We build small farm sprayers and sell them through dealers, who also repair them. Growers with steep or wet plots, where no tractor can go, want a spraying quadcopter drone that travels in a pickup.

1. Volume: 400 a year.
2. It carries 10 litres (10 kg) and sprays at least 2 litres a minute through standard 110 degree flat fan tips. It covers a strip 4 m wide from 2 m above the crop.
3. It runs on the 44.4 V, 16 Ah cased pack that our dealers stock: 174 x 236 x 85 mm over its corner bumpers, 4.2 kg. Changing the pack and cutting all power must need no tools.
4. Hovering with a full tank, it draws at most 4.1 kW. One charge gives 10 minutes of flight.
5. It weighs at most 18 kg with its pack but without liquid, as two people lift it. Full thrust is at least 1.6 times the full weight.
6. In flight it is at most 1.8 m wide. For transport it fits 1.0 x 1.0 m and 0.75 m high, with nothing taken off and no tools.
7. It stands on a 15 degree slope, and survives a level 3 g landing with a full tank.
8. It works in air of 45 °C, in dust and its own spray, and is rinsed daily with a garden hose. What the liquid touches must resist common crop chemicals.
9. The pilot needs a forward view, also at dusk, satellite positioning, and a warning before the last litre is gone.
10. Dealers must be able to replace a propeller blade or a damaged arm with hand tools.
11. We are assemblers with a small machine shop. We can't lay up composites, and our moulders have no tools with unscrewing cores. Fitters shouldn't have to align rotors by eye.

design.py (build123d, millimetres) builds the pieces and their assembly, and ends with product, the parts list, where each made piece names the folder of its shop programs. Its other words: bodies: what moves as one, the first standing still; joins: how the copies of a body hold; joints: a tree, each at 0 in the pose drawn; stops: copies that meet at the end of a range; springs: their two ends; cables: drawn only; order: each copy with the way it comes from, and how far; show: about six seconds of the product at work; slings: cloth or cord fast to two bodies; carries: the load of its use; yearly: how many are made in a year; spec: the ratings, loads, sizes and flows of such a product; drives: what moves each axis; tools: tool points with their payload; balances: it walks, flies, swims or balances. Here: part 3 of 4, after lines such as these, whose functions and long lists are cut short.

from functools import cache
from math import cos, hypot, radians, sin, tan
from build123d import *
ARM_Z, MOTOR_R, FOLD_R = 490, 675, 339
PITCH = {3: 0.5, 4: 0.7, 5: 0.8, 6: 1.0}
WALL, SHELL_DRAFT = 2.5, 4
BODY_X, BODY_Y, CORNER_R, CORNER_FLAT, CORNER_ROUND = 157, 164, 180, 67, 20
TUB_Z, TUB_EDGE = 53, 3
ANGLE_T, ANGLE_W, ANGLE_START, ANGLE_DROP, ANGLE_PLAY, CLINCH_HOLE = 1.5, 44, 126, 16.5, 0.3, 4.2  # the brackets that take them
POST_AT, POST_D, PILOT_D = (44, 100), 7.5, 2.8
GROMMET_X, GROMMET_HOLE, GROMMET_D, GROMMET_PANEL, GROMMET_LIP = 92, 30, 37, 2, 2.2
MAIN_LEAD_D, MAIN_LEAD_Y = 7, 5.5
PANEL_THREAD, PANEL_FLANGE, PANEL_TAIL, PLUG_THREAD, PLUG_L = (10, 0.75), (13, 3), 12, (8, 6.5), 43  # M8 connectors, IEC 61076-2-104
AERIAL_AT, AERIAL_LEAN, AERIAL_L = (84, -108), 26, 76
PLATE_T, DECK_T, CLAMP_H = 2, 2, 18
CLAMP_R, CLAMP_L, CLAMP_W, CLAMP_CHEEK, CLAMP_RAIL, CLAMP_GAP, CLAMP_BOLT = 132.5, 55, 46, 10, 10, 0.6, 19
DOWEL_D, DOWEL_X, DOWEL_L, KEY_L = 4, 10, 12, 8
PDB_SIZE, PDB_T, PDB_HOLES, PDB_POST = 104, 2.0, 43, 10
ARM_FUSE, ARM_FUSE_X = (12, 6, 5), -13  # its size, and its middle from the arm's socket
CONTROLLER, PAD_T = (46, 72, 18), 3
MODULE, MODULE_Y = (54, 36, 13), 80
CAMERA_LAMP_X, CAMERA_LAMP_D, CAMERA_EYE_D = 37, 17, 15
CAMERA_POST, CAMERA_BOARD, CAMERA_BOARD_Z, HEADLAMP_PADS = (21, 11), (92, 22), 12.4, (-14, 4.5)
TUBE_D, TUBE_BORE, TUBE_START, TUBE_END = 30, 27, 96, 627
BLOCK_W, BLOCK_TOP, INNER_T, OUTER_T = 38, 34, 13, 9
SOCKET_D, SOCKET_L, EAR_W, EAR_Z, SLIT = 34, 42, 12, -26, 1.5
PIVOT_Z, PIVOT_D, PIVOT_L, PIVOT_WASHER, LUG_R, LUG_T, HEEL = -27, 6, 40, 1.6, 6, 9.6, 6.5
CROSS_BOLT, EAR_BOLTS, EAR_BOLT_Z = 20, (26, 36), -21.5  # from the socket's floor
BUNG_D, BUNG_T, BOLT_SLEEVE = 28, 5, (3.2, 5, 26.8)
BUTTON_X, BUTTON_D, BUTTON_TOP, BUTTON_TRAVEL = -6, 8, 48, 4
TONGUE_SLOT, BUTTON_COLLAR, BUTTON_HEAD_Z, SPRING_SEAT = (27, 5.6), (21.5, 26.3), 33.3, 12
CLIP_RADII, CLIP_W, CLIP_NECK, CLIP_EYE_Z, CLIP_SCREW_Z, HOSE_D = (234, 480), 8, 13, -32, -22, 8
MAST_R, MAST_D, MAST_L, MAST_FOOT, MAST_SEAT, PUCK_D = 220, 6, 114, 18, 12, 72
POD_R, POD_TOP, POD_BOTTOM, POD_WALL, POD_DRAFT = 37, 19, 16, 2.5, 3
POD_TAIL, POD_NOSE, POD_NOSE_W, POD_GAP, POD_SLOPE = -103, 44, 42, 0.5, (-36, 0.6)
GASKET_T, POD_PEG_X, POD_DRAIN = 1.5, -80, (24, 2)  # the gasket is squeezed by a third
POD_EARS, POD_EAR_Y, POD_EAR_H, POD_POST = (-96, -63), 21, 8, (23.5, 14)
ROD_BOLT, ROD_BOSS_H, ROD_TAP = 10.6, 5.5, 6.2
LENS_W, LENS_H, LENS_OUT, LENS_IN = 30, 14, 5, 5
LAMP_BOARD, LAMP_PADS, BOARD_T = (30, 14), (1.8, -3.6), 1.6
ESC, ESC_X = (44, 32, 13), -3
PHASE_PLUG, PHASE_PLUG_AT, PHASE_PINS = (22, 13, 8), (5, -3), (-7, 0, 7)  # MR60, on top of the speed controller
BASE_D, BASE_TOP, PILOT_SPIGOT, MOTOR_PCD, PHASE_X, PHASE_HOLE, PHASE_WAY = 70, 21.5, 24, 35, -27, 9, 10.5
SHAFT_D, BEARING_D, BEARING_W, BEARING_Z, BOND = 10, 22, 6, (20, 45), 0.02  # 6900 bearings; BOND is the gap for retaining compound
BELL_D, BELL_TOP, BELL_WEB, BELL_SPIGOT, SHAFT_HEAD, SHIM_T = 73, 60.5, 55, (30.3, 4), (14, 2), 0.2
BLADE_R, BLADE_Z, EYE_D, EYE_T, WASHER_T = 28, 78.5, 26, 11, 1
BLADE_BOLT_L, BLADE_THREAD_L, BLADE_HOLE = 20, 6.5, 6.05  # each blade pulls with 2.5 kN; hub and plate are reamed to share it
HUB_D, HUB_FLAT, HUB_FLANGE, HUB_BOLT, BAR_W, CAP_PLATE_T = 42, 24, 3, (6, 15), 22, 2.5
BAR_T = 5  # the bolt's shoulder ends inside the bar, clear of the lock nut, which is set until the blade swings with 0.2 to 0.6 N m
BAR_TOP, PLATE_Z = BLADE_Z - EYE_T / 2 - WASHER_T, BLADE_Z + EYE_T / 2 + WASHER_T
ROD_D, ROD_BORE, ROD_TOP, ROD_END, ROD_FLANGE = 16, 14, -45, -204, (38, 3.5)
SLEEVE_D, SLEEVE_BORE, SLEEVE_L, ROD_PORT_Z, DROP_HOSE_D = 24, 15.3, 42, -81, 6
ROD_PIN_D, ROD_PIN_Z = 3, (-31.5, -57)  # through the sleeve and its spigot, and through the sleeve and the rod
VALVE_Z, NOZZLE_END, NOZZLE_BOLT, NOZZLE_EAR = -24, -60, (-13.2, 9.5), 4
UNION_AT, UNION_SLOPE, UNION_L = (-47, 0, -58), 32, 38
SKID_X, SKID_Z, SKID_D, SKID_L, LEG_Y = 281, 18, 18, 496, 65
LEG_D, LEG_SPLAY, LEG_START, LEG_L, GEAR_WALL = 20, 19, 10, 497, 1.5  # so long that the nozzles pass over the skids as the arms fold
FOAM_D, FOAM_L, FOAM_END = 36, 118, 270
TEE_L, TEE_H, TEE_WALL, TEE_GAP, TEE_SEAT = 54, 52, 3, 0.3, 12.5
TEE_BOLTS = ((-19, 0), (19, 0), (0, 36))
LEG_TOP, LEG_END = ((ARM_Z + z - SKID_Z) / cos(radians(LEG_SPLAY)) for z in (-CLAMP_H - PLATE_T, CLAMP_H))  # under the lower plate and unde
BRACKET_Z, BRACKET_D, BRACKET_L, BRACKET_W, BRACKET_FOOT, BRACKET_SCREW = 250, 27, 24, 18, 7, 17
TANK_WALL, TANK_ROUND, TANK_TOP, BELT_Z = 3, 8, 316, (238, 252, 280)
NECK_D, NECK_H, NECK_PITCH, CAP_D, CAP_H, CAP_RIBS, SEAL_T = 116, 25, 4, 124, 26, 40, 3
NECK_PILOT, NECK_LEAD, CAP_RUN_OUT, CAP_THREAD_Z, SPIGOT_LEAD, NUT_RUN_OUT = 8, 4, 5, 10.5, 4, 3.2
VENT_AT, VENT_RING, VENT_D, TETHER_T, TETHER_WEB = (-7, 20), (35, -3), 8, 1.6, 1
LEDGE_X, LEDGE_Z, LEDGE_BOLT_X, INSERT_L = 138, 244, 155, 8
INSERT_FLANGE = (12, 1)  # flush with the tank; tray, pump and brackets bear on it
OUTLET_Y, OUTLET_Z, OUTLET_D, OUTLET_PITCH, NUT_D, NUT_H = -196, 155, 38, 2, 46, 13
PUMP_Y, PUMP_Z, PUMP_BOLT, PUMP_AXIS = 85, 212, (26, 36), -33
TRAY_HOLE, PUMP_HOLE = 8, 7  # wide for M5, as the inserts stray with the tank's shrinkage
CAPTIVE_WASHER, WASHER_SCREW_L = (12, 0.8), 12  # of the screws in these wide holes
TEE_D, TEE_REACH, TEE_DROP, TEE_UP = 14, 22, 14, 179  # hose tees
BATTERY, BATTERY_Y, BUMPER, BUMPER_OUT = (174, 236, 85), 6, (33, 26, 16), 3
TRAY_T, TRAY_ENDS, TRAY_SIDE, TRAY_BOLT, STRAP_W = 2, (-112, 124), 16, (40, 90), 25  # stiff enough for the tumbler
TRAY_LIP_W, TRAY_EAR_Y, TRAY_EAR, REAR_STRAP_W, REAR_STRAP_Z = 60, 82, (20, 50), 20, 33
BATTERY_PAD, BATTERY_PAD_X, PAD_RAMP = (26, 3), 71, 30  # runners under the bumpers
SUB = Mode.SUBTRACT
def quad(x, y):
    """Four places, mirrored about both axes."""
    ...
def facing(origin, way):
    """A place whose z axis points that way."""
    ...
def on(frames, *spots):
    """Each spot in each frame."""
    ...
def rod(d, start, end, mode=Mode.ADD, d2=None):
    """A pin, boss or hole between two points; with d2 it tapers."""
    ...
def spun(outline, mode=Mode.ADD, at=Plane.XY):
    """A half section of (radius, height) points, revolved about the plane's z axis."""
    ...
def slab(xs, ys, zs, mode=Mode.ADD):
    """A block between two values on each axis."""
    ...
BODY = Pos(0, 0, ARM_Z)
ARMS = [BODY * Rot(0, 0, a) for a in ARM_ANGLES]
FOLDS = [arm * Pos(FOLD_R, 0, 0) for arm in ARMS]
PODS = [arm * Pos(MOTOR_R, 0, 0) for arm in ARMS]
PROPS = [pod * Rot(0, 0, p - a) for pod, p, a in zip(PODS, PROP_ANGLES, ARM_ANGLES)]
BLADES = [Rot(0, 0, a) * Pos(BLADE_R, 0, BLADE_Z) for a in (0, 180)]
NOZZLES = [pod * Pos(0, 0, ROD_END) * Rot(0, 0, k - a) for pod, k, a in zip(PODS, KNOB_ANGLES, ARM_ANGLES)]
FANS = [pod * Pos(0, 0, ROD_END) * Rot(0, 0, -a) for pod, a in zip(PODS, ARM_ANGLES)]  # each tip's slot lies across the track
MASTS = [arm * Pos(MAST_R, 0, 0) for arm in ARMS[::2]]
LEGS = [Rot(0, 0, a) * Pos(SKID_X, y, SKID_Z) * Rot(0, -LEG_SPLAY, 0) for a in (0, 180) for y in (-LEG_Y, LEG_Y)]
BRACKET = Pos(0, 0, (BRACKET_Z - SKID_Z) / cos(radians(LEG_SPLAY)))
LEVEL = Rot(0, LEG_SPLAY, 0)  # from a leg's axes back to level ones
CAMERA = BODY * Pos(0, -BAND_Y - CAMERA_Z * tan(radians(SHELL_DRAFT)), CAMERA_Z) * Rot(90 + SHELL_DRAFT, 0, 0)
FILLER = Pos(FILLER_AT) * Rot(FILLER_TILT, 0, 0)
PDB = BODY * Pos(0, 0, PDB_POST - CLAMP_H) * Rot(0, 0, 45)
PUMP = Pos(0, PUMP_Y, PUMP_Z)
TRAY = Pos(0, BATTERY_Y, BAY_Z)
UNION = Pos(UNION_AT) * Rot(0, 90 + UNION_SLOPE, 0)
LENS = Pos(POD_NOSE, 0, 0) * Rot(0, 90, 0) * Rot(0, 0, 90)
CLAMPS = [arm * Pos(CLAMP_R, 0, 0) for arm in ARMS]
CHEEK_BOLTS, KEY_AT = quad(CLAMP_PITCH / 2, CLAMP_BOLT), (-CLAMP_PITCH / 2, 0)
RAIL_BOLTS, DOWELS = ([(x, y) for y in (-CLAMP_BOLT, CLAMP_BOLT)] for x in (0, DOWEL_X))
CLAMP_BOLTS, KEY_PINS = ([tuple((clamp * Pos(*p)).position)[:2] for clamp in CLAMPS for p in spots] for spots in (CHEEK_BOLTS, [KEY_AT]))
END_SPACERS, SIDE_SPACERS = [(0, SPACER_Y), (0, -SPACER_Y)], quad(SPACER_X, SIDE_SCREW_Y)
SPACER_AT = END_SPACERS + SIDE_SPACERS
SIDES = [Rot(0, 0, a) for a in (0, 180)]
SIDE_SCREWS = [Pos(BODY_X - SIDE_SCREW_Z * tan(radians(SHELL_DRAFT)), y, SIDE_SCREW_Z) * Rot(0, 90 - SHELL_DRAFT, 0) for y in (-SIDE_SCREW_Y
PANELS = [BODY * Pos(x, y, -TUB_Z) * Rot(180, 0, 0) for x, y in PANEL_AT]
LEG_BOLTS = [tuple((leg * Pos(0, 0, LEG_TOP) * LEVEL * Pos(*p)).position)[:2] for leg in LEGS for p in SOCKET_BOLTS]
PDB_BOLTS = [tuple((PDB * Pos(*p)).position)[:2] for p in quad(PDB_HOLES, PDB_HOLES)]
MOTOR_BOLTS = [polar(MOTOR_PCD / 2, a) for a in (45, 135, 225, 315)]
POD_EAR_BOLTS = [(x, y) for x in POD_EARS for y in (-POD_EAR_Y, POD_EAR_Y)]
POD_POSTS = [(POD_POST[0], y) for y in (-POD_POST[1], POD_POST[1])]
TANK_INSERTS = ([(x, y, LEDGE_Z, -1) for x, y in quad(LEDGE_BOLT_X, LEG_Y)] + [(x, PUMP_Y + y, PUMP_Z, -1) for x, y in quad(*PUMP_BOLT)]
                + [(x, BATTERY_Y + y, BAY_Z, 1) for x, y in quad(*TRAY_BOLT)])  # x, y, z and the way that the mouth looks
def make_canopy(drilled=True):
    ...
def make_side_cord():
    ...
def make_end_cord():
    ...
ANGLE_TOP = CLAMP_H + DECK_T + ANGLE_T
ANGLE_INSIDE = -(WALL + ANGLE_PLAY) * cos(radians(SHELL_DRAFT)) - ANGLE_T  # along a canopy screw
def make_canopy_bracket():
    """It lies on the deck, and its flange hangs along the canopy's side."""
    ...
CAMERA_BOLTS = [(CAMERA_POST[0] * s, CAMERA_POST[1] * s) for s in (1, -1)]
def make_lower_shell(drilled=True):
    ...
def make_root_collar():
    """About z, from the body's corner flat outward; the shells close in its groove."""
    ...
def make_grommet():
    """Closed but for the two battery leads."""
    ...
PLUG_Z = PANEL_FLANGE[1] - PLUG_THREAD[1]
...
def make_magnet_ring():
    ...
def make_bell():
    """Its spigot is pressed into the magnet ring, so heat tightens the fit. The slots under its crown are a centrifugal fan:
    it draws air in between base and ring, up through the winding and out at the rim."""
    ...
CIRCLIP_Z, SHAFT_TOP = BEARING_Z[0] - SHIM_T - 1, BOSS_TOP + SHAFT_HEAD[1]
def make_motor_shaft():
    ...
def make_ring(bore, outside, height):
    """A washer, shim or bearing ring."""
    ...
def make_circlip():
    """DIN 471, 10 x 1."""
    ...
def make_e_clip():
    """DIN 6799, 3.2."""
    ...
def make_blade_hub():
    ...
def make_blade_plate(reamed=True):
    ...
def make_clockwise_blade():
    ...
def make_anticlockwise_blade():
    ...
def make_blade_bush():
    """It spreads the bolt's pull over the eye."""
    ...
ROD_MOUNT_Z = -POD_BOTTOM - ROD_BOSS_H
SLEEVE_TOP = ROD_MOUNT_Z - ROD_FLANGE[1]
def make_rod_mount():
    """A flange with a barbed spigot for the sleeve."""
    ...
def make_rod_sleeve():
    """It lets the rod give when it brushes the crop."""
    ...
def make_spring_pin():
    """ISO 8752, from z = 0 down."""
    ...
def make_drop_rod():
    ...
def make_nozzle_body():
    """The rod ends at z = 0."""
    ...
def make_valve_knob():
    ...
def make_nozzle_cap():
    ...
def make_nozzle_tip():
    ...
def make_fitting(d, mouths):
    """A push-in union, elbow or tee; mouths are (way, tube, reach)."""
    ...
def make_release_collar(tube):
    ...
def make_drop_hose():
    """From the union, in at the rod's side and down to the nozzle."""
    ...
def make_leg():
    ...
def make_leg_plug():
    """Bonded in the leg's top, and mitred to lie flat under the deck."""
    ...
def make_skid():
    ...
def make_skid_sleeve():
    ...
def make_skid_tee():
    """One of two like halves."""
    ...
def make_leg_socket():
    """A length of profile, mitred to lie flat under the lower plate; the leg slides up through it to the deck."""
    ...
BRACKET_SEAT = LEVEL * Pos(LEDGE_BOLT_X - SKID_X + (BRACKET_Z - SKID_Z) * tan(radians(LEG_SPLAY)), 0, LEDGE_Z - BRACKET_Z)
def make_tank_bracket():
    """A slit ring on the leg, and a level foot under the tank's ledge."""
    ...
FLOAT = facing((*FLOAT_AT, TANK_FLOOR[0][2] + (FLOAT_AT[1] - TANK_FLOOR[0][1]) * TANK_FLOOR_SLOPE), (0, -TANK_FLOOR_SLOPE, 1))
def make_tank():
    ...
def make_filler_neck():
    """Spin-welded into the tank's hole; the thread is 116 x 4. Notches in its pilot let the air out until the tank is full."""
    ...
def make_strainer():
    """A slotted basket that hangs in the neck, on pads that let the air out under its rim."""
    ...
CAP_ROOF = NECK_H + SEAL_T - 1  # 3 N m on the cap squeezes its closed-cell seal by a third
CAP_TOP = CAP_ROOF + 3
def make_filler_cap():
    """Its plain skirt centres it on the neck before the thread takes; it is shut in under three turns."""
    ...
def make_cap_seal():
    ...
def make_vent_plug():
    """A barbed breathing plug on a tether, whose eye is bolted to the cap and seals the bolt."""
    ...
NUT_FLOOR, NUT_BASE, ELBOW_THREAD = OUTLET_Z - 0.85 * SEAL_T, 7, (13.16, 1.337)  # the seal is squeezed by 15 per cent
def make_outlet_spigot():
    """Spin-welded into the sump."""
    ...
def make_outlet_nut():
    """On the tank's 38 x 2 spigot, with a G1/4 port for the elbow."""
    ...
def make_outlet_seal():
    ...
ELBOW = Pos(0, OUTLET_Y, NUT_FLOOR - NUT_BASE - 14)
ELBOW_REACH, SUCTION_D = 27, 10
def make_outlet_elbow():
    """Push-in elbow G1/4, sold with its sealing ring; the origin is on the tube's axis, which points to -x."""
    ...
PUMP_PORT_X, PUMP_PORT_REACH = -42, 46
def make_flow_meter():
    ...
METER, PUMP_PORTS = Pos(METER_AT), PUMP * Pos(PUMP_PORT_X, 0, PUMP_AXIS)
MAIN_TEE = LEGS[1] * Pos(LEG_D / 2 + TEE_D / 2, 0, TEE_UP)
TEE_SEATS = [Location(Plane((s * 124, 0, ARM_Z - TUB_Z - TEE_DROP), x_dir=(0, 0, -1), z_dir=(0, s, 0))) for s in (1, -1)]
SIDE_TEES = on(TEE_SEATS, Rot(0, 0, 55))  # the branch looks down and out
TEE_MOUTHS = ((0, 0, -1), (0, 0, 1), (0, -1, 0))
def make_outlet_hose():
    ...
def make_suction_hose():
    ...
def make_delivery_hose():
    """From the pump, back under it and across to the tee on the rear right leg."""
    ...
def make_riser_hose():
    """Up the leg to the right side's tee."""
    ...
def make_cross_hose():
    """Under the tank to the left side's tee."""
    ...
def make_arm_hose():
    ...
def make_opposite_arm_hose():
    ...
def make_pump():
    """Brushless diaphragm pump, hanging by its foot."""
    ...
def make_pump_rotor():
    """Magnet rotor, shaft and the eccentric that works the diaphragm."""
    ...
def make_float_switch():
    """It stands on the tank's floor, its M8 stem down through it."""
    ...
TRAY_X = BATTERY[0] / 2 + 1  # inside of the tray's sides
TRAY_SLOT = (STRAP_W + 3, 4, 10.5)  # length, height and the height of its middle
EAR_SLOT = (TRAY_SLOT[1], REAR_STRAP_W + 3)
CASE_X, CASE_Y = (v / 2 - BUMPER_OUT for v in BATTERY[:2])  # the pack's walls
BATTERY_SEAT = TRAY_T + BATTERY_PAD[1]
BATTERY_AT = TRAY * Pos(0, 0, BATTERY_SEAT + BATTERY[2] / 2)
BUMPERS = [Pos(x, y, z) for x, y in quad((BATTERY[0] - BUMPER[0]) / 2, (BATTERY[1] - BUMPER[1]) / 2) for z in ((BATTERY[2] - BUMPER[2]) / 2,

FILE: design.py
def tray_slots():
    """The herringbone of slots in the tray's floor."""
    with BuildSketch() as slots:
        for s in (1, -1):
            with Locations(*[(s * 32, 20 * k) for k in range(-3, 4)]):
                SlotOverall(56, 8, rotation=s * 30)
    return slots.sketch


def channel_section(plane, inside, height):
    """The tray's sheet, folded up at both sides."""
    with BuildSketch(plane) as section:
        with Locations((0, height / 2)):
            Rectangle(2 * (inside + TRAY_T), height)
        fillet(section.vertices().group_by(Axis.Y)[0], 2 * TRAY_T)
        with BuildSketch(mode=SUB) as room:
            with Locations((0, TRAY_T + height / 2)):
                Rectangle(2 * inside, height)
            fillet(room.vertices().group_by(Axis.Y)[0], TRAY_T)
    return section.sketch


def make_battery_tray():
    """The pack slides in from the rear, up to the front lip; the two ears take the strap that holds it there."""
    (front, rear), (ear_w, ear_h) = TRAY_ENDS, TRAY_EAR
    with BuildPart() as lip:
        extrude(channel_section(Plane.YZ, CASE_Y, TRAY_SIDE), TRAY_LIP_W / 2, both=True)
        split(bisect_by=Plane.XZ.offset(-front))
    with BuildPart() as tray:
        extrude(channel_section(Plane.XZ.offset(-rear), TRAY_X, ear_h), rear - front)
        for ys in ((front, TRAY_EAR_Y - ear_w / 2), (TRAY_EAR_Y + ear_w / 2, rear)):
            slab((-2 * TRAY_X, 2 * TRAY_X), ys, (TRAY_SIDE, ear_h), SUB)
        fillet(tray.edges().filter_by(Axis.X).group_by(Axis.Z)[-1], 4)
        add(lip.part)
        extrude(tray_slots(), TRAY_T, mode=SUB)
        for x, y in quad(*TRAY_BOLT):
            rod(TRAY_HOLE, (x, y, 0), (x, y, TRAY_T), SUB)
        with BuildSketch(Plane.YZ):
            with Locations((0, TRAY_SLOT[2])):
                RectangleRounded(*TRAY_SLOT[:2], 1)
            with Locations((TRAY_EAR_Y, REAR_STRAP_Z)):
                RectangleRounded(*EAR_SLOT, 1)
        extrude(amount=TRAY_X + 5, both=True, mode=SUB)
    return tray.part


def make_battery_pad():
    """A runner as long as the tray, with a ramp at its rear end."""
    (width, high), (front, rear) = BATTERY_PAD, TRAY_ENDS
    with BuildPart() as pad:
        with BuildSketch(Plane.YZ):
            Polygon((front, 0), (rear, 0), (rear - high / tan(radians(PAD_RAMP)), high), (front, high), align=None)
        extrude(amount=width / 2, both=True)
    return pad.part


def make_battery():
    w, l, h = (v - 2 * BUMPER_OUT for v in BATTERY)
    with BuildPart() as battery:
        Box(w, l, h)
        fillet(battery.edges(), 3)
        with Locations(*BUMPERS):
            Box(*BUMPER, mode=SUB)
        with BuildSketch(Plane.XZ.offset(l / 2)):  # grooves moulded in the end cover
            with Locations((0, 20), (0, -20)):
                SlotOverall(74, 26)
                SlotOverall(71, 23, mode=SUB)
            Rectangle(w - 16, 1.5)
            with Locations((-70, 0), (-48, 0), (48, 0), (70, 0)):
                Rectangle(1.5, 52)
            with Locations((-12, 0), (12, 0)):
                Rectangle(1.5, 16)
            with Locations((-8, -26)):
                Circle(4)
        extrude(amount=-0.8, mode=SUB)
    return battery.part


def make_bumper():
    with BuildPart() as bumper:
        Box(*BUMPER)
        fillet(bumper.edges(), 3)
    return bumper.part


def strap(plane, width, top, eye, edge):
    """Round the pack at "top", through a slot in each side of the tray at "eye", and back on itself past the sheet's "edge"."""
    x, out, t = CASE_X, TRAY_X + TRAY_T, 1.5
    with BuildPart() as band:
        with BuildSketch(plane):
            Polygon((0, top), (x, top), (x, eye - t), (out + t, eye - t), (out + t, edge + 4), (x + t, edge + 18), (x + t, top + t), (0, top + t), align=None)
            Polygon((x + t, eye), (out, eye), (out, edge + 3), (x + t, edge + 13), align=None, mode=SUB)
            mirror(about=Plane.YZ)
        extrude(amount=width / 2, both=True)
    return band.part


def make_strap():
    """Over the pack."""
    return strap(Plane.XZ, STRAP_W, BATTERY_SEAT + BATTERY[2] - BUMPER_OUT, TRAY_SLOT[2] + TRAY_SLOT[1] / 2, TRAY_SIDE)


def make_rear_strap():
    """Round the pack's rear end, between its upper and lower bumpers."""
    return strap(Plane.XY.offset(REAR_STRAP_Z), REAR_STRAP_W, CASE_Y, TRAY_EAR_Y + EAR_SLOT[0] / 2, TRAY_EAR_Y + TRAY_EAR[0] / 2)


def make_main_plug(male):
    """Half of the anti-spark connector; the halves meet at z = 0."""
    with BuildPart() as plug:
        with BuildSketch():
            RectangleRounded(13, 24, 3)
        extrude(amount=24 if male else -24)
        for y in (-MAIN_LEAD_Y, MAIN_LEAD_Y):
            rod(7, (0, y, 0), (0, y, -12), Mode.ADD if male else SUB)
    return plug.part


def make_tee_clip():
    """A self-adhesive clip round a tee's leg, along z; its foot looks to -x."""
    with BuildPart() as clip:
        with BuildSketch():
            Circle(TEE_D / 2 + 1.4)
            with Locations((-TEE_DROP, 0)):
                Rectangle(1.5, 13, align=(Align.MIN, Align.CENTER))
                Rectangle(TEE_DROP, 5, align=(Align.MIN, Align.CENTER))
            Circle(TEE_D / 2, mode=SUB)
            Rectangle(TEE_D, 0.7 * TEE_D, align=(Align.MIN, Align.CENTER), mode=SUB)
        extrude(amount=5, both=True)
    return clip.part


def make_leg_tie(width, depth):
    """A cable tie round a leg and round what lies against its outer side."""
    def loop(grow):
        with BuildSketch() as outline:
            Circle(LEG_D / 2 + grow)
            with Locations((LEG_D / 2 + depth / 2, 0)):
                RectangleRounded(depth + 2 * grow, width + 2 * grow, 3 + grow)
            Polygon((0, -LEG_D / 2 - grow), (LEG_D / 2 + 3, -width / 2 - grow), (LEG_D / 2 + 3, width / 2 + grow), (0, LEG_D / 2 + grow), align=None)
        return outline.sketch
    with BuildPart() as tie:
        extrude(loop(1.1), 4.8)
        extrude(loop(0), 4.8, mode=SUB)
        slab((-LEG_D / 2 - 5, -LEG_D / 2 - 0.5), (-3, 3), (-0.7, 5.5))
    return tie.part


# ================================================================ fasteners
HEADS = {"cap": {3: (5.5, 3), 4: (7, 4), 5: (8.5, 5)}, "button": {3: (5.7, 1.65), 4: (7.6, 2.2), 5: (9.5, 2.75)}, "pan": {2.2: (4.2, 1.8), 2.9: (5.5, 2.4), 3.5: (6.6, 2.9)}}
NUTS = {3: (5.5, 2.4, 4), 5: (8, 4.7, 6.2), 6: (10, 3.2, 3.2), 8: (13, 4, 4), 10: (12, 2.5, 2.5)}  # across flats, height of the hexagon, height
LOW_LOCK_NUT = (8, 3.2, 5)  # DIN 985 M5


@cache
def make_screw(kind, d, length):
    head, high = HEADS[kind][d]
    r, point = head / 2, 0.8 * d if kind == "pan" else 0.12 * d
    crown = {"cap": [(r, 0.9 * high), (0.9 * r, high)], "button": [(r, 0.15 * high), (0.9 * r, 0.42 * high), (0.68 * r, 0.78 * high), (0.42 * r, high)],
             "pan": [(r, 0.58 * high), (0.67 * r, high)]}[kind]
    with BuildPart() as screw:
        spun([(0, -length), (0.1 * d if kind == "pan" else d / 2 - point, -length), (d / 2, point - length), (d / 2, 0), (r, 0), *crown, (0, high)])
        with BuildSketch(Plane.XY.offset(high)):
            if kind == "pan":
                Rectangle(d, d / 4)
                Rectangle(d / 4, d)
            else:
                RegularPolygon(d * (0.4 if kind == "cap" else 0.31), 6, major_radius=False)
        extrude(amount=-0.55 * high, mode=SUB)
    return screw.part


def make_washer_screw():
    """Button head, M5; its captive washer bears on z = 0, and is drawn in one with it."""
    across, thick = CAPTIVE_WASHER
    with BuildPart() as screw:
        with Locations((0, 0, thick)):
            add(make_screw("button", 5, WASHER_SCREW_L))
        rod(across, (0, 0, 0), (0, 0, thick))
    return screw.part


@cache
def make_nut(d, sizes=None):
    flats, body, high = sizes or NUTS[d]
    with BuildPart() as nut:
        with BuildSketch():
            RegularPolygon(flats / 2, 6, major_radius=False)
        extrude(amount=body)
        if body < high:
            rod(0.94 * flats, (0, 0, body), (0, 0, high), d2=0.8 * flats)
        rod(d, (0, 0, 0), (0, 0, high), SUB)
    return nut.part


def make_shoulder_bolt(length, head=4.5, thread=9.5, neck=2.4):
    """Shoulder 6 and thread M5, as ISO 7379 unless given; the shoulder ends at z = 0."""
    with BuildPart() as bolt:
        spun([(0, -thread), (2, -thread), (2.5, 0.5 - thread), (2.5, -neck), (1.93, -neck), (1.93, 0), (2.99, 0), (2.99, length), (5, length), (5, length + head - 0.4),
              (4.6, length + head), (0, length + head)])
        with BuildSketch(Plane.XY.offset(length + head)):
            RegularPolygon(1.5, 6, major_radius=False)
        extrude(amount=-2.4, mode=SUB)
    return bolt.part


def make_dowel(length):
    """ISO 2338."""
    with BuildPart() as dowel:
        rod(DOWEL_D, (0, 0, 0), (0, 0, length))
        chamfer(dowel.edges().filter_by(GeomType.CIRCLE), 0.4)
    return dowel.part


def make_clinch_nut():
    with BuildPart() as nut:
        spun([(1.5, -0.9), (CLINCH_HOLE / 2, -0.9), (CLINCH_HOLE / 2, 0), (3.15, 0), (3.15, 1.5), (1.5, 1.5)])
    return nut.part


def make_insert():
    across, thick = INSERT_FLANGE
    with BuildPart() as insert:
        spun([(2.5, 0), (across / 2, 0), (across / 2, -thick), (3, -thick), (3, -INSERT_L), (2.5, -INSERT_L)])
    return insert.part


# ================================================================ where each copy goes
def screws(points, z, way=1):
    """Screws whose heads bear at height z and look up (1) or down (-1)."""
    return [facing((x, y, z), (0, 0, way)) for x, y in points]


ALONG, FLIP, HERE = Rot(0, 90, 0), Rot(180, 0, 0), Location()
LEFT, RIGHT = (0, -1, 0), (0, 1, 0)
PLATE_UNDER, DECK_TOP = -CLAMP_H - PLATE_T, CLAMP_H + DECK_T
SOCKETS = ((-1, INNER_T), (1, OUTER_T))
TEE_HALVES = [Location(Plane((0, 0, 0), x_dir=(0, s, 0), z_dir=(s, 0, 0))) for s in (1, -1)]
SKIDS = [leg * Pos(0, LEG_Y, 0) for leg in LEGS[::2]]
PLUG = LEGS[2] * Pos(LEG_D / 2 + 6.5, 0, 305)
AERIALS = [BODY * Pos(s * AERIAL_AT[0], AERIAL_AT[1], -TUB_Z) * Rot(0, 0, 90 - 90 * s) for s in (1, -1)]
CLIPS = [Location(Plane.YZ.offset(r)) for r in CLIP_RADII]
PIVOTS = on(FOLDS, facing((0, PIVOT_L - BLOCK_W / 2 - PIVOT_WASHER, PIVOT_Z), LEFT))  # at the end of the shoulder, which stands 0.4 proud of the fork
CANOPY_SCREWS = on(on([BODY], *SIDES), *SIDE_SCREWS)
ESCS = on(PODS, Pos(ESC_X, 0, POD_WALL - POD_BOTTOM))
PANEL_PLUGS = on(PANELS, Pos(0, 0, PLUG_Z))
BUNG_X = TUBE_START + 1

PLACES = {
    "Canopy": [BODY], "Lower shell": [BODY],
    "Canopy screw": on(CANOPY_SCREWS, Pos(0, 0, -0.1)), "Canopy bracket": on([BODY], *SIDES), "Canopy nut": on(CANOPY_SCREWS, Pos(0, 0, ANGLE_INSIDE) * FLIP),
    "Side seal": on([BODY], *SIDES), "End seal": on([BODY], *SIDES),
    "Shell screw": on([BODY], *screws(quad(*POST_AT), -CLAMP_H)),
    "Grommet": [BODY * Pos(-GROMMET_X, 0, -TUB_Z)],
    "Signal socket": PANELS[:4], "Signal plug": PANEL_PLUGS[:4], "Pump socket": PANELS[4:], "Pump plug": PANEL_PLUGS[4:], "Socket nut": on(PANELS, Pos(0, 0, -WALL) * FLIP),
    "Aerial": AERIALS, "Aerial nut": on(AERIALS, Pos(0, 0, WALL)),

    "Lower plate": [BODY * Pos(0, 0, PLATE_UNDER)], "Deck": [BODY * Pos(0, 0, CLAMP_H)],
    "Root saddle": on(CLAMPS, FLIP), "Root cap": CLAMPS, "Cap screw": on(CLAMPS, *screws(RAIL_BOLTS, CLAMP_RAIL)),
    "Cap dowel": on(CLAMPS, *[Pos(x, y, -DOWEL_L / 2) for x, y in DOWELS]), "Key pin": on(CLAMPS, Pos(*KEY_AT, PLATE_UNDER)),
    "Saddle screw": on([BODY], *screws(CLAMP_BOLTS, PLATE_UNDER, -1)), "Deck screw": on([BODY], *screws(CLAMP_BOLTS, DECK_TOP)),
    "Frame spacer": on([BODY], *[Pos(x, y, -CLAMP_H) for x, y in SPACER_AT]),
    "Plate screw": on([BODY], *screws([*SPACER_AT, *PDB_BOLTS], PLATE_UNDER, -1)), "Spacer screw": on([BODY], *screws(END_SPACERS, DECK_TOP), *screws(SIDE_SPACERS, ANGLE_TOP)),
    "Board post": on([BODY], *[Pos(x, y, -CLAMP_H) for x, y in PDB_BOLTS]),
    "Distribution board": [PDB], "Board screw": on([PDB], *screws(quad(PDB_HOLES, PDB_HOLES), PDB_T)),
    "Arm fuse": on(on([PDB], *PDB_SOCKETS), Pos(ARM_FUSE_X, 0, 0)),
    "Arm socket": on([PDB], *PDB_SOCKETS), "Arm plug": on([PDB], *PDB_SOCKETS),
    "Damping pad": [BODY * Pos(0, 0, DECK_TOP)], "Flight controller": [BODY * Pos(0, 0, DECK_TOP + PAD_T)],
    "Power module": [BODY * Pos(0, MODULE_Y, DECK_TOP)], "Receiver": [BODY * Pos(0, -MODULE_Y, DECK_TOP)],
    "Camera housing": [CAMERA], "Camera module": [CAMERA], "Headlamp lens": on([CAMERA], Pos(-CAMERA_LAMP_X, 0), Pos(CAMERA_LAMP_X, 0)),
    "Headlamp board": [CAMERA * Pos(0, 0, CAMERA_BOARD_Z)], "Headlamp screw": on([CAMERA], *screws(CAMERA_BOARD_BOLTS, CAMERA_BOARD_Z, -1)),
    "Camera screw": on([CAMERA], *screws(CAMERA_BOLTS, -WALL, -1)),

    "Inner tube": on(ARMS, Pos(TUBE_START, 0, 0) * ALONG), "Outer tube": on(FOLDS, Pos(OUTER_T, 0, 0) * ALONG),
    "Root collar": on(ARMS, Pos(CORNER_R, 0, 0) * ALONG),
    "Inner hinge": FOLDS, "Outer hinge": FOLDS,
    "Pivot bush": on(FOLDS, facing((0, -LUG_W / 2, PIVOT_Z), RIGHT)), "Pivot bolt": PIVOTS,
    "Pivot washer": on(FOLDS, facing((0, -BLOCK_W / 2, PIVOT_Z), LEFT)), "Pivot nut washer": on(PIVOTS, FLIP), "Pivot nut": on(PIVOTS, FLIP * Pos(0, 0, 1)),
    "Bolt sleeve": on(FOLDS, *[facing((s * (t + CROSS_BOLT), -BOLT_SLEEVE[2] / 2, 0), RIGHT) for s, t in SOCKETS]),
    "Tube bung": on(ARMS, *[Pos(x, 0, 0) * ALONG for x in (BUNG_X, FOLD_R + OUTER_T + 1)]),
    "Cross bolt": on(FOLDS, *[facing((s * (t + CROSS_BOLT), -SOCKET_D / 2, 0), LEFT) for s, t in SOCKETS]),
    "Cross nut": on(FOLDS, *[facing((s * (t + CROSS_BOLT), SOCKET_D / 2, 0), RIGHT) for s, t in SOCKETS]),
    "Ear screw": on(FOLDS, *[facing((s * (t + x), -EAR_W / 2, EAR_BOLT_Z), LEFT) for s, t in SOCKETS for x in EAR_BOLTS]),
    "Latch button": on(FOLDS, Pos(BUTTON_X, 0, 0)), "Latch spring": on(FOLDS, Pos(BUTTON_X, 0, SPRING_SEAT)),
    "Latch clip": on(FOLDS, Pos(BUTTON_X, 0, E_CLIP_Z) * Rot(0, 0, 180)),
    "Hose clip": on(ARMS, *CLIPS), "Clip screw": on(on(ARMS, *CLIPS), facing((CLIP_NECK / 2, CLIP_SCREW_Z, 0), (1, 0, 0))),
    "Mast clamp": MASTS, "Mast screw": on(MASTS, facing((0, -EAR_W / 2, EAR_BOLT_Z), LEFT)),
    "Mast": on(MASTS, Pos(0, 0, MAST_FOOT)), "Satellite antenna": on(MASTS, Pos(0, 0, MAST_FOOT + MAST_L)),

    "Pod top": PODS, "Pod bottom": on(PODS, FLIP),
    "Pod clamp screw": on(PODS, *screws(POD_EAR_BOLTS, POD_EAR_H)), "Pod nose screw": on(PODS, *screws(POD_POSTS, -POD_BOTTOM, -1)),
    "Pod gasket": on(PODS, Pos(0, 0, -POD_GAP), Pos(0, 0, GASKET_T - POD_GAP) * FLIP),
    "Speed controller": ESCS, "Phase plug": on(ESCS, Pos(*PHASE_PLUG_AT, ESC[2])),
    "Lamp lens": on(PODS, LENS), "Lamp board": on(PODS, LENS * Pos(0, 0, -LENS_IN - BOARD_T)),
    "Lead bush": on(PODS, Pos(PHASE_X, 0, POD_TOP - POD_WALL)),
    "Motor base": PODS, "Stator": PODS, "Winding": PODS, "Motor screw": on(PODS, *screws(MOTOR_BOLTS, POD_TOP - POD_WALL, -1)),
    "Bearing outer ring": on(PODS, *[Pos(0, 0, z) for z in BEARING_Z]), "Bearing inner ring": on(PODS, *[Pos(0, 0, z) for z in BEARING_Z]),
    "Bell": PROPS, "Magnet ring": PROPS, "Motor shaft": PROPS,
    "Bell spacer": on(PROPS, Pos(0, 0, HUB_TOP)), "Shim": on(PROPS, Pos(0, 0, BEARING_Z[0] - SHIM_T)), "Circlip": on(PROPS, Pos(0, 0, CIRCLIP_Z)),
    "Blade hub": PROPS, "Hub screw": on(PROPS, *screws(quad(*HUB_BOLT), BELL_TOP + HUB_FLANGE)),
    "Blade plate": on(PROPS, Pos(0, 0, PLATE_Z)), "Hub centre screw": on(PROPS, Pos(0, 0, PLATE_Z + CAP_PLATE_T)),
    "Anticlockwise blade": on(PROPS[::2], *BLADES), "Clockwise blade": on(PROPS[1::2], *BLADES),
    "Blade bush": on(on(PROPS, *BLADES), Pos(0, 0, -EYE_T / 2)),
    "Blade washer": on(on(PROPS, *BLADES), Pos(0, 0, -EYE_T / 2 - WASHER_T), Pos(0, 0, EYE_T / 2)),
    "Blade bolt": on(on(PROPS, *BLADES), Pos(0, 0, PLATE_Z + CAP_PLATE_T - BLADE_BOLT_L - BLADE_Z)),
    "Blade nut": on(on(PROPS, *BLADES), Pos(0, 0, BAR_TOP - BAR_T - BLADE_Z) * FLIP),

    "Rod mount": on(PODS, Pos(0, 0, ROD_MOUNT_Z)), "Rod screw": on(PODS, *screws(quad(ROD_BOLT, ROD_BOLT), SLEEVE_TOP, -1)),
    "Rod sleeve": on(PODS, Pos(0, 0, SLEEVE_TOP - SLEEVE_L)), "Drop rod": on(PODS, Pos(0, 0, ROD_END)),
    "Rod pin": on(PODS, *[facing((0, -SLEEVE_D / 2, z), LEFT) for z in ROD_PIN_Z]),
    "Nozzle body": NOZZLES, "Valve knob": NOZZLES[:3], "Green valve knob": NOZZLES[3:], "Nozzle tip": FANS, "Nozzle cap": FANS,
    "Nozzle screw": on(NOZZLES, facing((NOZZLE_BOLT[0], -NOZZLE_EAR, NOZZLE_BOLT[1]), LEFT)),
    "Nozzle nut": on(NOZZLES, facing((NOZZLE_BOLT[0], NOZZLE_EAR, NOZZLE_BOLT[1]), RIGHT)),
    "Drop hose": PODS, "Hose union": on(PODS, UNION),
    "Small release collar": on(PODS, UNION * Pos(0, 0, UNION_L / 2)),
    "Release collar": [*on(PODS, UNION * FLIP * Pos(0, 0, UNION_L / 2)), *on([MAIN_TEE, *SIDE_TEES], *[facing(Vector(way) * TEE_REACH, way) for way in TEE_MOUTHS])],

    "Leg": on(LEGS, Pos(0, 0, LEG_START)), "Leg socket": on(LEGS, Pos(0, 0, LEG_TOP)),
    "Leg plug": on(LEGS, Pos(0, 0, LEG_END)), "Leg bolt": on(LEGS, Pos(0, 0, LEG_END) * LEVEL * Pos(0, 0, DECK_T)), "Socket screw": on([BODY], *screws(LEG_BOLTS, -CLAMP_H)),
    "Skid": on(SKIDS, Rot(90, 0, 0) * Pos(0, 0, -SKID_L / 2)),
    "Skid sleeve": on(SKIDS, *[Rot(a, 0, 0) * Pos(0, 0, FOAM_END - FOAM_L) for a in (90, -90)]),
    "Skid tee": on(LEGS, *TEE_HALVES),
    "Tee bolt": on(LEGS, *[facing((TEE_SEAT, y, z), (1, 0, 0)) for y, z in TEE_BOLTS]),
    "Tee nut": on(LEGS, *[facing((-TEE_SEAT, y, z), (-1, 0, 0)) for y, z in TEE_BOLTS]),
    "Tank bracket": on(LEGS, BRACKET), "Bracket screw": on(LEGS, BRACKET * facing((BRACKET_SCREW, -EAR_W / 2, 0), LEFT)),
    "Tank screw": on(LEGS, BRACKET * BRACKET_SEAT * Pos(0, 0, -BRACKET_FOOT) * FLIP),

    "Tank": [HERE], "Tank insert": [facing((x, y, z), (0, 0, way)) for x, y, z, way in TANK_INSERTS],
    "Filler neck": [FILLER], "Strainer": [FILLER], "Filler cap": [FILLER], "Cap seal": [FILLER * Pos(0, 0, CAP_ROOF - SEAL_T)], "Vent plug": [FILLER * Pos(0, 0, CAP_TOP)],
    "Tether screw": [FILLER * Pos(*VENT_RING, CAP_TOP + TETHER_WEB)], "Tether nut": [FILLER * Pos(*VENT_RING, CAP_ROOF) * FLIP],
    "Outlet spigot": [Pos(0, OUTLET_Y, OUTLET_Z)], "Outlet nut": [Pos(0, OUTLET_Y, NUT_FLOOR)], "Outlet seal": [Pos(0, OUTLET_Y, NUT_FLOOR)], "Outlet elbow": [ELBOW],
    "Large release collar": [ELBOW * facing((-ELBOW_REACH, 0, 0), (-1, 0, 0)), PUMP * facing((PUMP_PORT_X, -PUMP_PORT_REACH, PUMP_AXIS), LEFT)],
    "Outlet hose": [HERE], "Flow meter": [METER], "Suction hose": [HERE],
    "Delivery hose": [HERE], "Riser hose": [HERE], "Cross hose": [HERE], "Arm hose": SIDES, "Opposite arm hose": SIDES,
    "Pump": [PUMP], "Pump rotor": [PUMP], "Pump screw": on([PUMP], *screws(quad(*PUMP_BOLT), -3, -1)),
    "Float switch": [FLOAT], "Float seal": [FLOAT * Pos(0, 0, TANK_WALL - 0.25)], "Float nut": [FLOAT * FLIP],
    "Hose tee": [MAIN_TEE, *SIDE_TEES], "Tee tie": [LEGS[1] * Pos(0, 0, TEE_UP + 12)], "Tee clip": on(TEE_SEATS, Pos(0, 0, 6 - TEE_REACH), Pos(0, 0, TEE_REACH - 6)),
    "Battery tray": [TRAY], "Tray screw": on([TRAY], *screws(quad(*TRAY_BOLT), TRAY_T)), "Battery pad": on([TRAY], Pos(-BATTERY_PAD_X, 0, TRAY_T), Pos(BATTERY_PAD_X, 0, TRAY_T)),
    "Battery": [BATTERY_AT], "Battery bumper": on([BATTERY_AT], *BUMPERS), "Battery strap": [TRAY], "Rear strap": [TRAY],
    "Main plug": [PLUG], "Battery socket": [PLUG], "Plug tie": [LEGS[2] * Pos(0, 0, 317)],
}


def copies(name, shape):
    return [place * shape for place in PLACES[name]]


if __name__ == "__main__":
    assembly = Compound(children=[
        *copies("Canopy", make_canopy()),  # Canopy
        *copies("Lower shell", make_lower_shell()),  # Lower shell
        *copies("Canopy screw", make_screw("button", 3, 8)),  # Canopy screw
        *copies("Canopy bracket", make_canopy_bracket()),  # Canopy bracket
        *copies("Canopy nut", make_clinch_nut()),  # Canopy nut
        *copies("Side seal", make_side_cord()),  # Side seal
        *copies("End seal", make_end_cord()),  # End seal
        *copies("Shell screw", make_screw("pan", 3.5, 13)),  # Shell screw
        *copies("Grommet", make_grommet()),  # Grommet
        *copies("Signal socket", make_panel_socket()),  # Signal socket
        *copies("Signal plug", make_panel_plug()),  # Signal plug
        *copies("Pump socket", make_panel_socket()),  # Pump socket
        *copies("Pump plug", make_panel_plug()),  # Pump plug
        *copies("Socket nut", make_nut(PANEL_THREAD[0])),  # Socket nut
        *copies("Aerial", make_aerial()),  # Aerial
        *copies("Aerial nut", make_nut(6)),  # Aerial nut
        *copies("Lower plate", make_lower_plate()),  # Lower plate
        *copies("Deck", make_deck()),  # Deck
        *copies("Root saddle", make_root_saddle()),  # Root saddle
        *copies("Root cap", make_root_cap()),  # Root cap
        *copies("Cap screw", make_screw("cap", 4, 20)),  # Cap screw
        *copies("Cap dowel", make_dowel(DOWEL_L)),  # Cap dowel
        *copies("Key pin", make_dowel(KEY_L)),  # Key pin
        *copies("Saddle screw", make_screw("button", 4, 8)),  # Saddle screw
        *copies("Deck screw", make_screw("button", 4, 30)),  # Deck screw
        *copies("Frame spacer", make_spacer(2 * CLAMP_H)),  # Frame spacer
        *copies("Plate screw", make_screw("button", 3, 6)),  # Plate screw
        *copies("Spacer screw", make_screw("button", 3, 8)),  # Spacer screw
        *copies("Board post", make_spacer(PDB_POST)),  # Board post
        *copies("Distribution board", make_distribution_board()),  # Distribution board
        *copies("Board screw", make_screw("button", 3, 6)),  # Board screw
        *copies("Arm fuse", make_arm_fuse()),  # Arm fuse
        *copies("Arm socket", make_arm_socket()),  # Arm socket
        *copies("Arm plug", make_arm_plug()),  # Arm plug
        *copies("Damping pad", make_damping_pad()),  # Damping pad
        *copies("Flight controller", make_case(CONTROLLER, 5)),  # Flight controller
        *copies("Power module", make_case(MODULE, 2)),  # Power module
        *copies("Receiver", make_case(MODULE, 2)),  # Receiver
        *copies("Camera housing", make_camera_housing()),  # Camera housing
        *copies("Camera module", make_camera_module()),  # Camera module
        *copies("Headlamp lens", make_headlamp_lens()),  # Headlamp lens
        *copies("Headlamp board", make_headlamp_board()),  # Headlamp board
        *copies("Headlamp screw", make_screw("pan", 2.2, 6.5)),  # Headlamp screw
        *copies("Camera screw", make_screw("pan", 2.9, 13)),  # Camera screw
        *copies("Inner tube", make_inner_tube()),  # Inner tube
        *copies("Outer tube", make_outer_tube()),  # Outer tube
        *copies("Root collar", make_root_collar()),  # Root collar
        *copies("Inner hinge", make_inner_hinge()),  # Inner hinge
        *copies("Outer hinge", make_outer_hinge()),  # Outer hinge
        *copies("Pivot bush", make_pivot_bush()),  # Pivot bush
        *copies("Pivot washer", make_ring(6.4, 12, PIVOT_WASHER)),  # Pivot washer
        *copies("Pivot bolt", make_shoulder_bolt(PIVOT_L)),  # Pivot bolt
        *copies("Pivot nut washer", make_ring(5.3, 10, 1)),  # Pivot nut washer
        *copies("Pivot nut", make_nut(5)),  # Pivot nut
        *copies("Cross bolt", make_screw("cap", 3, 40)),  # Cross bolt
        *copies("Bolt sleeve", make_ring(*BOLT_SLEEVE)),  # Bolt sleeve
        *copies("Tube bung", make_tube_bung()),  # Tube bung
        *copies("Cross nut", make_nut(3)),  # Cross nut
        *copies("Ear screw", make_screw("cap", 3, 12)),  # Ear screw
        *copies("Latch button", make_latch_button()),  # Latch button
        *copies("Latch spring", make_latch_spring()),  # Latch spring
        *copies("Latch clip", make_e_clip()),  # Latch clip
        *copies("Hose clip", make_hose_clip()),  # Hose clip
        *copies("Clip screw", make_screw("pan", 2.2, 13)),  # Clip screw
        *copies("Mast clamp", make_mast_clamp()),  # Mast clamp
        *copies("Mast screw", make_screw("cap", 3, 12)),  # Mast screw
        *copies("Mast", make_mast()),  # Mast
        *copies("Satellite antenna", make_puck()),  # Satellite antenna
        *copies("Pod top", make_pod_top()),  # Pod top
        *copies("Pod bottom", make_pod_bottom()),  # Pod bottom
        *copies("Pod gasket", make_pod_gasket()),  # Pod gasket
        *copies("Pod clamp screw", make_screw("cap", 4, 16)),  # Pod clamp screw
        *copies("Pod nose screw", make_screw("cap", 3, 25)),  # Pod nose screw
        *copies("Speed controller", make_speed_controller()),  # Speed controller
        *copies("Phase plug", make_phase_plug()),  # Phase plug
        *copies("Lamp lens", make_lamp_lens()),  # Lamp lens
        *copies("Lamp board", make_lamp_board()),  # Lamp board
        *copies("Motor base", make_motor_base()),  # Motor base
        *copies("Stator", make_stator()),  # Stator
        *copies("Winding", make_winding()),  # Winding
        *copies("Motor screw", make_screw("button", 4, 8)),  # Motor screw
        *copies("Lead bush", make_lead_bush()),  # Lead bush
        *copies("Bearing outer ring", make_ring(14.4, BEARING_D, BEARING_W)),  # Bearing outer ring
        *copies("Bearing inner ring", make_ring(SHAFT_D, 13.8, BEARING_W)),  # Bearing inner ring
        *copies("Bell", make_bell()),  # Bell
        *copies("Magnet ring", make_magnet_ring()),  # Magnet ring
        *copies("Motor shaft", make_motor_shaft()),  # Motor shaft
        *copies("Bell spacer", make_ring(SHAFT_D + 0.1, 13.8, BELL_WEB - HUB_TOP)),  # Bell spacer
        *copies("Shim", make_ring(SHAFT_D + 0.1, 13.8, SHIM_T)),  # Shim
        *copies("Circlip", make_circlip()),  # Circlip
        *copies("Blade hub", make_blade_hub()),  # Blade hub
        *copies("Hub screw", make_screw("button", 3, 8)),  # Hub screw
        *copies("Blade plate", make_blade_plate()),  # Blade plate
        *copies("Hub centre screw", make_screw("button", 4, 12)),  # Hub centre screw
        *copies("Anticlockwise blade", make_anticlockwise_blade()),  # Anticlockwise blade
        *copies("Clockwise blade", make_clockwise_blade()),  # Clockwise blade
        *copies("Blade bush", make_blade_bush()),  # Blade bush
        *copies("Blade washer", make_ring(6.4, BAR_W, WASHER_T)),  # Blade washer
        *copies("Blade bolt", make_shoulder_bolt(BLADE_BOLT_L, 2.5, BLADE_THREAD_L, 1)),  # Blade bolt
        *copies("Blade nut", make_nut(5, LOW_LOCK_NUT)),  # Blade nut
        *copies("Rod mount", make_rod_mount()),  # Rod mount
        *copies("Rod screw", make_screw("button", 3, 8)),  # Rod screw
        *copies("Rod sleeve", make_rod_sleeve()),  # Rod sleeve
        *copies("Drop rod", make_drop_rod()),  # Drop rod
        *copies("Rod pin", make_spring_pin()),  # Rod pin
        *copies("Nozzle body", make_nozzle_body()),  # Nozzle body
        *copies("Valve knob", make_valve_knob()),  # Valve knob
        *copies("Green valve knob", make_valve_knob()),  # Green valve knob
        *copies("Nozzle tip", make_nozzle_tip()),  # Nozzle tip
        *copies("Nozzle cap", make_nozzle_cap()),  # Nozzle cap
        *copies("Nozzle screw", make_screw("cap", 3, 14)),  # Nozzle screw
        *copies("Nozzle nut", make_nut(3)),  # Nozzle nut
        *copies("Drop hose", make_drop_hose()),  # Drop hose
        *copies("Hose union", make_fitting(TEE_D, [((0, 0, 1), DROP_HOSE_D, UNION_L / 2), ((0, 0, -1), HOSE_D, UNION_L / 2)])),  # Hose union
        *copies("Small release collar", make_release_collar(DROP_HOSE_D)),  # Small release collar
        *copies("Release collar", make_release_collar(HOSE_D)),  # Release collar
        *copies("Leg", make_leg()),  # Leg
        *copies("Leg socket", make_leg_socket()),  # Leg socket
        *copies("Leg plug", make_leg_plug()),  # Leg plug
        *copies("Leg bolt", make_screw("button", 5, 12)),  # Leg bolt
        *copies("Socket screw", make_screw("button", 4, 8)),  # Socket screw
        *copies("Skid", make_skid()),  # Skid
        *copies("Skid sleeve", make_skid_sleeve()),  # Skid sleeve
        *copies("Skid tee", make_skid_tee()),  # Skid tee
        *copies("Tee bolt", make_screw("button", 3, 30)),  # Tee bolt
        *copies("Tee nut", make_nut(3)),  # Tee nut
        *copies("Tank bracket", make_tank_bracket()),  # Tank bracket
        *copies("Bracket screw", make_screw("cap", 4, 12)),  # Bracket screw
        *copies("Tank screw", make_screw("button", 5, 16)),  # Tank screw
        *copies("Tank", make_tank()),  # Tank
        *copies("Tank insert", make_insert()),  # Tank insert
        *copies("Filler neck", make_filler_neck()),  # Filler neck
        *copies("Strainer", make_strainer()),  # Strainer
        *copies("Filler cap", make_filler_cap()),  # Filler cap
        *copies("Cap seal", make_cap_seal()),  # Cap seal
        *copies("Vent plug", make_vent_plug()),  # Vent plug
        *copies("Tether screw", make_screw("button", 3, 10)),  # Tether screw
        *copies("Tether nut", make_nut(3)),  # Tether nut
        *copies("Outlet spigot", make_outlet_spigot()),  # Outlet spigot
        *copies("Outlet nut", make_outlet_nut()),  # Outlet nut
        *copies("Outlet seal", make_outlet_seal()),  # Outlet seal
        *copies("Outlet elbow", make_outlet_elbow()),  # Outlet elbow
        *copies("Large release collar", make_release_collar(SUCTION_D)),  # Large release collar
        *copies("Outlet hose", make_outlet_hose()),  # Outlet hose
        *copies("Flow meter", make_flow_meter()),  # Flow meter
        *copies("Suction hose", make_suction_hose()),  # Suction hose
        *copies("Delivery hose", make_delivery_hose()),  # Delivery hose
        *copies("Riser hose", make_riser_hose()),  # Riser hose
        *copies("Cross hose", make_cross_hose()),  # Cross hose
        *copies("Arm hose", make_arm_hose()),  # Arm hose
        *copies("Opposite arm hose", make_opposite_arm_hose()),  # Opposite arm hose
        *copies("Pump", make_pump()),  # Pump
        *copies("Pump rotor", make_pump_rotor()),  # Pump rotor
        *copies("Pump screw", make_washer_screw()),  # Pump screw
        *copies("Float switch", make_float_switch()),  # Float switch
        *copies("Float seal", make_ring(8, 16, 1.5)),  # Float seal
        *copies("Float nut", make_nut(8)),  # Float nut
        *copies("Hose tee", make_fitting(TEE_D, [(way, HOSE_D, TEE_REACH) for way in TEE_MOUTHS])),  # Hose tee
        *copies("Tee tie", make_leg_tie(TEE_D, TEE_D)),  # Tee tie
        *copies("Tee clip", make_tee_clip()),  # Tee clip
        *copies("Battery tray", make_battery_tray()),  # Battery tray
        *copies("Tray screw", make_washer_screw()),  # Tray screw
        *copies("Battery pad", make_battery_pad()),  # Battery pad
        *copies("Battery", make_battery()),  # Battery
        *copies("Battery bumper", make_bumper()),  # Battery bumper
        *copies("Battery strap", make_strap()),  # Battery strap
        *copies("Rear strap", make_rear_strap()),  # Rear strap
        *copies("Main plug", make_main_plug(True)),  # Main plug
        *copies("Battery socket", make_main_plug(False)),  # Battery socket
        *copies("Plug tie", make_leg_tie(24, 13)),  # Plug tie
    ])


# ================================================================ product
def made(material, finish, **more):
    return {"material": material, "finish": finish, **more}


def stock(name):
    return {"bought": name} if name.startswith("BEARING") else {"bought": name, "finish": "stainless steel"}


def unit(name, material, finish, grams, **more):
    return {"bought": name, "material": material, "finish": finish, "grams": grams, **more}


def carbon(size, grams):
    return unit(f"carbon fibre tube {size}, twill, roll-wrapped", "carbon fibre", "#26272b plastic", grams)


def thread(male, d, z0, z1, pitch=None):
    return {"male": male, "d": d, "pitch": pitch or PITCH[d], "from": [0, 0, z0], "to": [0, 0, z1]}


SOCKET_THREADS = [thread(True, PANEL_THREAD[0], 0, -PANEL_TAIL, PANEL_THREAD[1]), thread(False, PLUG_THREAD[0], PANEL_FLANGE[1], PLUG_Z - 1.5, 1)]
PLUG_THREADS = [thread(True, PLUG_THREAD[0], PLUG_THREAD[1], 0, 1)]
MOTOR_KIT = "outrunner motor kit 6226, 125 rpm/V, 60 V, 2.6 N m continuous, 2400 W peak"
PUMP_UNIT = "brushless motor with diaphragm pump head and driver, 12S to 14S, 60 V 80 W, 5 l/min, 3.5 bar"
NOZZLE_UNIT = "spray nozzle with drip valve, screen, cap and flat fan tip 110-015, 0.6 l/min at 0.3 MPa"
WASHER_SCREW, WASHER_SCREW_THREADS = "button head screw M5 x 12 with captive washer 12 x 0.8, A2", [thread(True, 5, 0, CAPTIVE_WASHER[1] - WASHER_SCREW_L)]
PIECES = {
    "Canopy": made("ASA", "#eef2fc plastic"),
    "Lower shell": made("ASA", "#eef2fc plastic"),
    "Canopy screw": stock("ISO7380 M3x8"),
    "Canopy bracket": made("aluminium 5052-H32", "black anodised"),
    "Canopy nut": stock("CLINCH M3"),
    "Side seal": unit("closed-cell silicone sealing cord 1.5", "foam", "white foam", 0.2),

    "End seal": unit("closed-cell silicone sealing cord 1.5", "foam", "white foam", 0.2),
    "Shell screw": stock("TAPPING 3.5x13"),
    "Grommet": unit("rubber grommet for a 30 mm hole, closed, pierced 2 x 7, 2 mm panel", "rubber", "black rubber", 6.5, flexible=True),
    "Signal socket": unit("sealed panel socket M8, A-coded, 4 poles, 30 V, 3 A", "brass", "nickel", 6, threads=SOCKET_THREADS),
    "Signal plug": unit("sealed cable plug M8, A-coded, 4 poles, 30 V, 3 A", "PA6", "black plastic", 8, threads=PLUG_THREADS),
    "Pump socket": unit("sealed panel socket M8, A-coded, 3 poles, 60 V, 3 A", "brass", "nickel", 6, threads=SOCKET_THREADS),
    "Pump plug": unit("sealed cable plug M8, A-coded, 3 poles, 60 V, 3 A", "PA6", "black plastic", 8, threads=PLUG_THREADS),
    "Socket nut": unit("panel nut M10x0.75, 12 across flats", "brass", "nickel", 1, threads=[thread(False, PANEL_THREAD[0], 0, NUTS[10][2], PANEL_THREAD[1])]),
    "Aerial": unit("2.4 GHz dipole aerial, M6 bulkhead", "ABS", "black plastic", 9, threads=[thread(True, 6, 8, 0)]),
    "Aerial nut": stock("ISO4035 M6"),
    "Lower plate": made("aluminium 6061-T6", "black anodised"),
    "Deck": made("aluminium 6061-T6", "black anodised"),
    "Root saddle": made("aluminium 6063-T6", "black anodised"),
    "Root cap": made("aluminium 6063-T6", "black anodised"),
    "Cap screw": stock("ISO4762 M4x20"),
    "Cap dowel": stock("ISO2338 4x12"),
    "Key pin": stock("ISO2338 4x8"),
    "Saddle screw": stock("ISO7380 M4x8"),
    "Deck screw": stock("ISO7380 M4x30"),
    "Frame spacer": unit("hexagon standoff M3 x 36, female-female", "aluminium", "red paint", 2.3, threads=[thread(False, 3, 0, 2 * CLAMP_H)]),
    "Plate screw": stock("ISO7380 M3x6"),
    "Spacer screw": stock("ISO7380 M3x8"),
    "Board post": unit("hexagon standoff M3 x 10, female-female", "brass", "brass", 1.7, threads=[thread(False, 3, 0, PDB_POST)]),
    "Distribution board": made("FR4", "green plastic"),
    "Board screw": stock("ISO7380 M3x6"),
    "Arm fuse": unit("surface-mount fuse 80 A, slow, 75 V DC", "brass", "nickel", 2),
    "Arm socket": unit("XT60PW board socket, 60 A", "PA6", "yellow plastic", 4),
    "Arm plug": unit("XT60 cable plug, 60 A", "PA6", "yellow plastic", 4),
    "Damping pad": made("foam", "dark grey foam"),
    "Flight controller": unit("spraying flight controller with gyros, barometer, fence and height limit, 5 V 4 W", "aluminium", "dark grey paint", 87),
    "Power module": unit("power module, 18 to 100 V in, 5 V 3 A and 12 V 2 A out, with fuse", "aluminium", "black anodised", 40),
    "Receiver": unit("2.4 GHz radio and video receiver, 12 V 3 W", "ABS", "black plastic", 30),
    "Camera housing": made("ASA", "black plastic"),
    "Camera module": unit("camera module 19 x 19, 12 V 1 W", "ABS", "#101014 plastic", 9),
    "Headlamp lens": unit("LED collimator lens 17 mm", "acrylic", "#f0dfae plastic", 2),
    "Headlamp board": made("FR4", "white plastic"),
    "Headlamp screw": stock("TAPPING 2.2x6.5"),
    "Camera screw": stock("TAPPING 2.9x13"),
    "Inner tube": carbon("30 x 27 x 230", 48),
    "Outer tube": carbon("30 x 27 x 279", 58),
    "Root collar": made("rubber EPDM", "black rubber"),
    "Inner hinge": made("aluminium 6061-T6", "black anodised"),
    "Outer hinge": made("aluminium 6061-T6", "black anodised"),
    "Pivot bush": made("phosphor bronze", "bronze"),
    "Pivot washer": stock("ISO7089 M6"),
    "Pivot bolt": unit("shoulder screw 6 x 40, M5, ISO 7379, A2", "stainless steel 304", "stainless steel", 12.4, threads=[thread(True, 5, -2.4, -9.5)]),
    "Pivot nut washer": stock("ISO7089 M5"),
    "Pivot nut": stock("ISO7040 M5"),
    "Cross bolt": stock("ISO4762 M3x40"),
    "Bolt sleeve": unit("silicone sleeving 3.2 x 5", "silicone", "black rubber", 0.4),
    "Tube bung": made("foam", "dark grey foam"),  # closed-cell EPDM
    "Cross nut": stock("ISO10511 M3"),
    "Ear screw": stock("ISO4762 M3x12"),
    "Latch button": made("stainless steel 303", "stainless steel"),
    "Latch spring": made("stainless spring steel 301", "stainless steel"),
    "Latch clip": stock("DIN6799 3.2"),
    "Hose clip": made("PA6", "black plastic"),
    "Clip screw": stock("TAPPING 2.2x13"),
    "Mast clamp": made("aluminium 6061-T6", "black anodised"),
    "Mast screw": stock("ISO4762 M3x12"),
    "Mast": carbon("6 x 4 x 114", 3),
    "Satellite antenna": unit("satellite receiver and compass puck, 5 V 0.5 W", "ASA", "white plastic", 45),
    "Pod top": made("aluminium A380", "black paint"),
    "Pod bottom": made("aluminium A380", "black paint"),
    "Pod gasket": made("foam", "black foam"),  # closed-cell EPDM, self-adhesive
    "Pod clamp screw": stock("ISO4762 M4x16"),
    "Pod nose screw": stock("ISO4762 M3x25"),
    "Speed controller": unit("brushless speed controller, potted, 14S, 60 V 80 A (switches of 100 volts), with MR60 socket and 12 V lamp output", "epoxy", "black plastic", 66),
    "Phase plug": unit("MR60 cable plug, 3 poles, 60 A", "PA6", "yellow plastic", 4),
    "Lamp lens": made("PC", "#35f08a plastic"),
    "Lamp board": made("FR4", "white plastic"),
    "Motor base": made("aluminium 6061-T6", "black anodised"),
    "Stator": unit(MOTOR_KIT, "electrical steel", "dark grey steel", 355),
    "Winding": unit(MOTOR_KIT, "copper", "copper", 115),
    "Motor screw": stock("ISO7380 M4x8"),
    "Lead bush": unit("silicone cable bush for a 9 mm hole, 2.5 mm panel", "silicone", "black rubber", 0.3),
    "Bearing outer ring": stock("BEARING 6900"),
    "Bearing inner ring": stock("BEARING 6900"),
    "Bell": made("aluminium 6061-T6", "black anodised"),
    "Magnet ring": unit(MOTOR_KIT, "steel", "black paint", 155),
    "Motor shaft": made("stainless steel 420", "stainless steel"),
    "Bell spacer": unit("spacer ring 10 x 14 x 4", "stainless steel 304", "stainless steel", 2.2),
    "Shim": unit("shim ring 10 x 14 x 0.2", "stainless steel 304", "stainless steel", 0.1),
    "Circlip": unit("shaft circlip DIN 471 10 x 1, groove 9.6 x 1.1", "stainless spring steel", "stainless steel", 0.4, flexible=True),
    "Blade hub": made("aluminium 7075-T6", "black anodised"),
    "Hub screw": stock("ISO7380 M3x8"),
    "Blade plate": made("aluminium 6061-T6", "black anodised"),
    "Hub centre screw": stock("ISO7380 M4x12"),
    "Anticlockwise blade": made("PA6-GF30", "#343b47 plastic"),
    "Clockwise blade": made("PA6-GF30", "#343b47 plastic"),
    "Blade bush": made("aluminium 6061-T6", "black anodised"),
    "Blade washer": unit("thrust washer 6.4 x 22 x 1, nylon", "PA6", "black plastic", 0.4),
    "Blade bolt": unit("low-head precision shoulder screw 6 x 20, thread M5 x 6.5, 12.9, zinc flake", "alloy steel 12.9", "zinc steel", 6.6, threads=[thread(True, 5, -1, -BLADE_THREAD_L)]),
    "Blade nut": unit("low nylon-insert lock nut DIN 985 M5, A2", "stainless steel 304", "stainless steel", 1.2, threads=[thread(False, 5, 0, LOW_LOCK_NUT[2])]),
    "Rod mount": made("aluminium 6061-T6", "black anodised"),
    "Rod screw": stock("ISO7380 M3x8"),
    "Rod sleeve": made("rubber EPDM", "black rubber"),
    "Drop rod": carbon("16 x 14 x 159", 11),
    "Rod pin": unit("slotted spring pin ISO 8752 3 x 24, heavy duty, A2", "stainless spring steel", "stainless steel", 0.8),
    "Nozzle body": unit(NOZZLE_UNIT, "PA6-GF30", "black plastic", 28),
    "Valve knob": unit(NOZZLE_UNIT, "PA6-GF30", "#24262b plastic", 13),
    "Green valve knob": unit(NOZZLE_UNIT, "PA6-GF30", "#12b583 plastic", 13),
    "Nozzle tip": unit(NOZZLE_UNIT, "acetal (POM)", "#12b583 plastic", 2),
    "Nozzle cap": unit(NOZZLE_UNIT, "PA6", "#12b583 plastic", 8),
    "Nozzle screw": stock("ISO4762 M3x14"),
    "Nozzle nut": stock("ISO10511 M3"),
    "Drop hose": unit("polyurethane hose 6 x 4", "TPU", "#c9ced6 plastic", 3, tube=DROP_HOSE_D),
    "Hose union": unit("push-in fitting", "PBT", "black plastic", 6),
    "Small release collar": unit("push-in fitting", "acetal (POM)", "#2b5fe0 plastic", 0.3),
    "Release collar": unit("push-in fitting", "acetal (POM)", "#2b5fe0 plastic", 0.4),
    "Leg": carbon("20 x 17 x 497", 68),
    "Leg socket": made("aluminium 6063-T6", "black anodised"),
    "Leg plug": made("aluminium 6061-T6", "black anodised"),
    "Leg bolt": stock("ISO7380 M5x12"),
    "Socket screw": stock("ISO7380 M4x8"),
    "Skid": carbon("18 x 15 x 496", 60),
    "Skid sleeve": made("foam", "#26282b foam"),
    "Skid tee": made("PA6-GF30", "black plastic"),
    "Tee bolt": stock("ISO7380 M3x30"),
    "Tee nut": stock("ISO10511 M3"),
    "Tank bracket": made("aluminium 6061-T6", "black anodised"),
    "Bracket screw": stock("ISO4762 M4x12"),
    "Tank screw": stock("ISO7380 M5x16"),
    "Tank": made("HDPE", "#d3d5f2 plastic"),  # UV-stabilised
    "Tank insert": unit("flanged heat-set insert M5 x 8, knurled, flange 12 x 1", "brass", "brass", 1.3, threads=[thread(False, 5, 0, -INSERT_L)]),
    "Filler neck": made("HDPE", "#d3d5f2 plastic", threads=[thread(True, NECK_D, 3, NECK_H - NECK_LEAD, NECK_PITCH)]),
    "Strainer": made("PP", "white plastic"),
    "Filler cap": made("PP", "#0a78f0 plastic", threads=[thread(False, NECK_D, CAP_THREAD_Z, CAP_ROOF - CAP_RUN_OUT, NECK_PITCH)]),
    "Cap seal": made("foam", "white foam"),  # closed-cell polyethylene
    "Vent plug": made("TPE", "#dbe8fa plastic"),
    "Tether screw": stock("ISO7380 M3x10"),
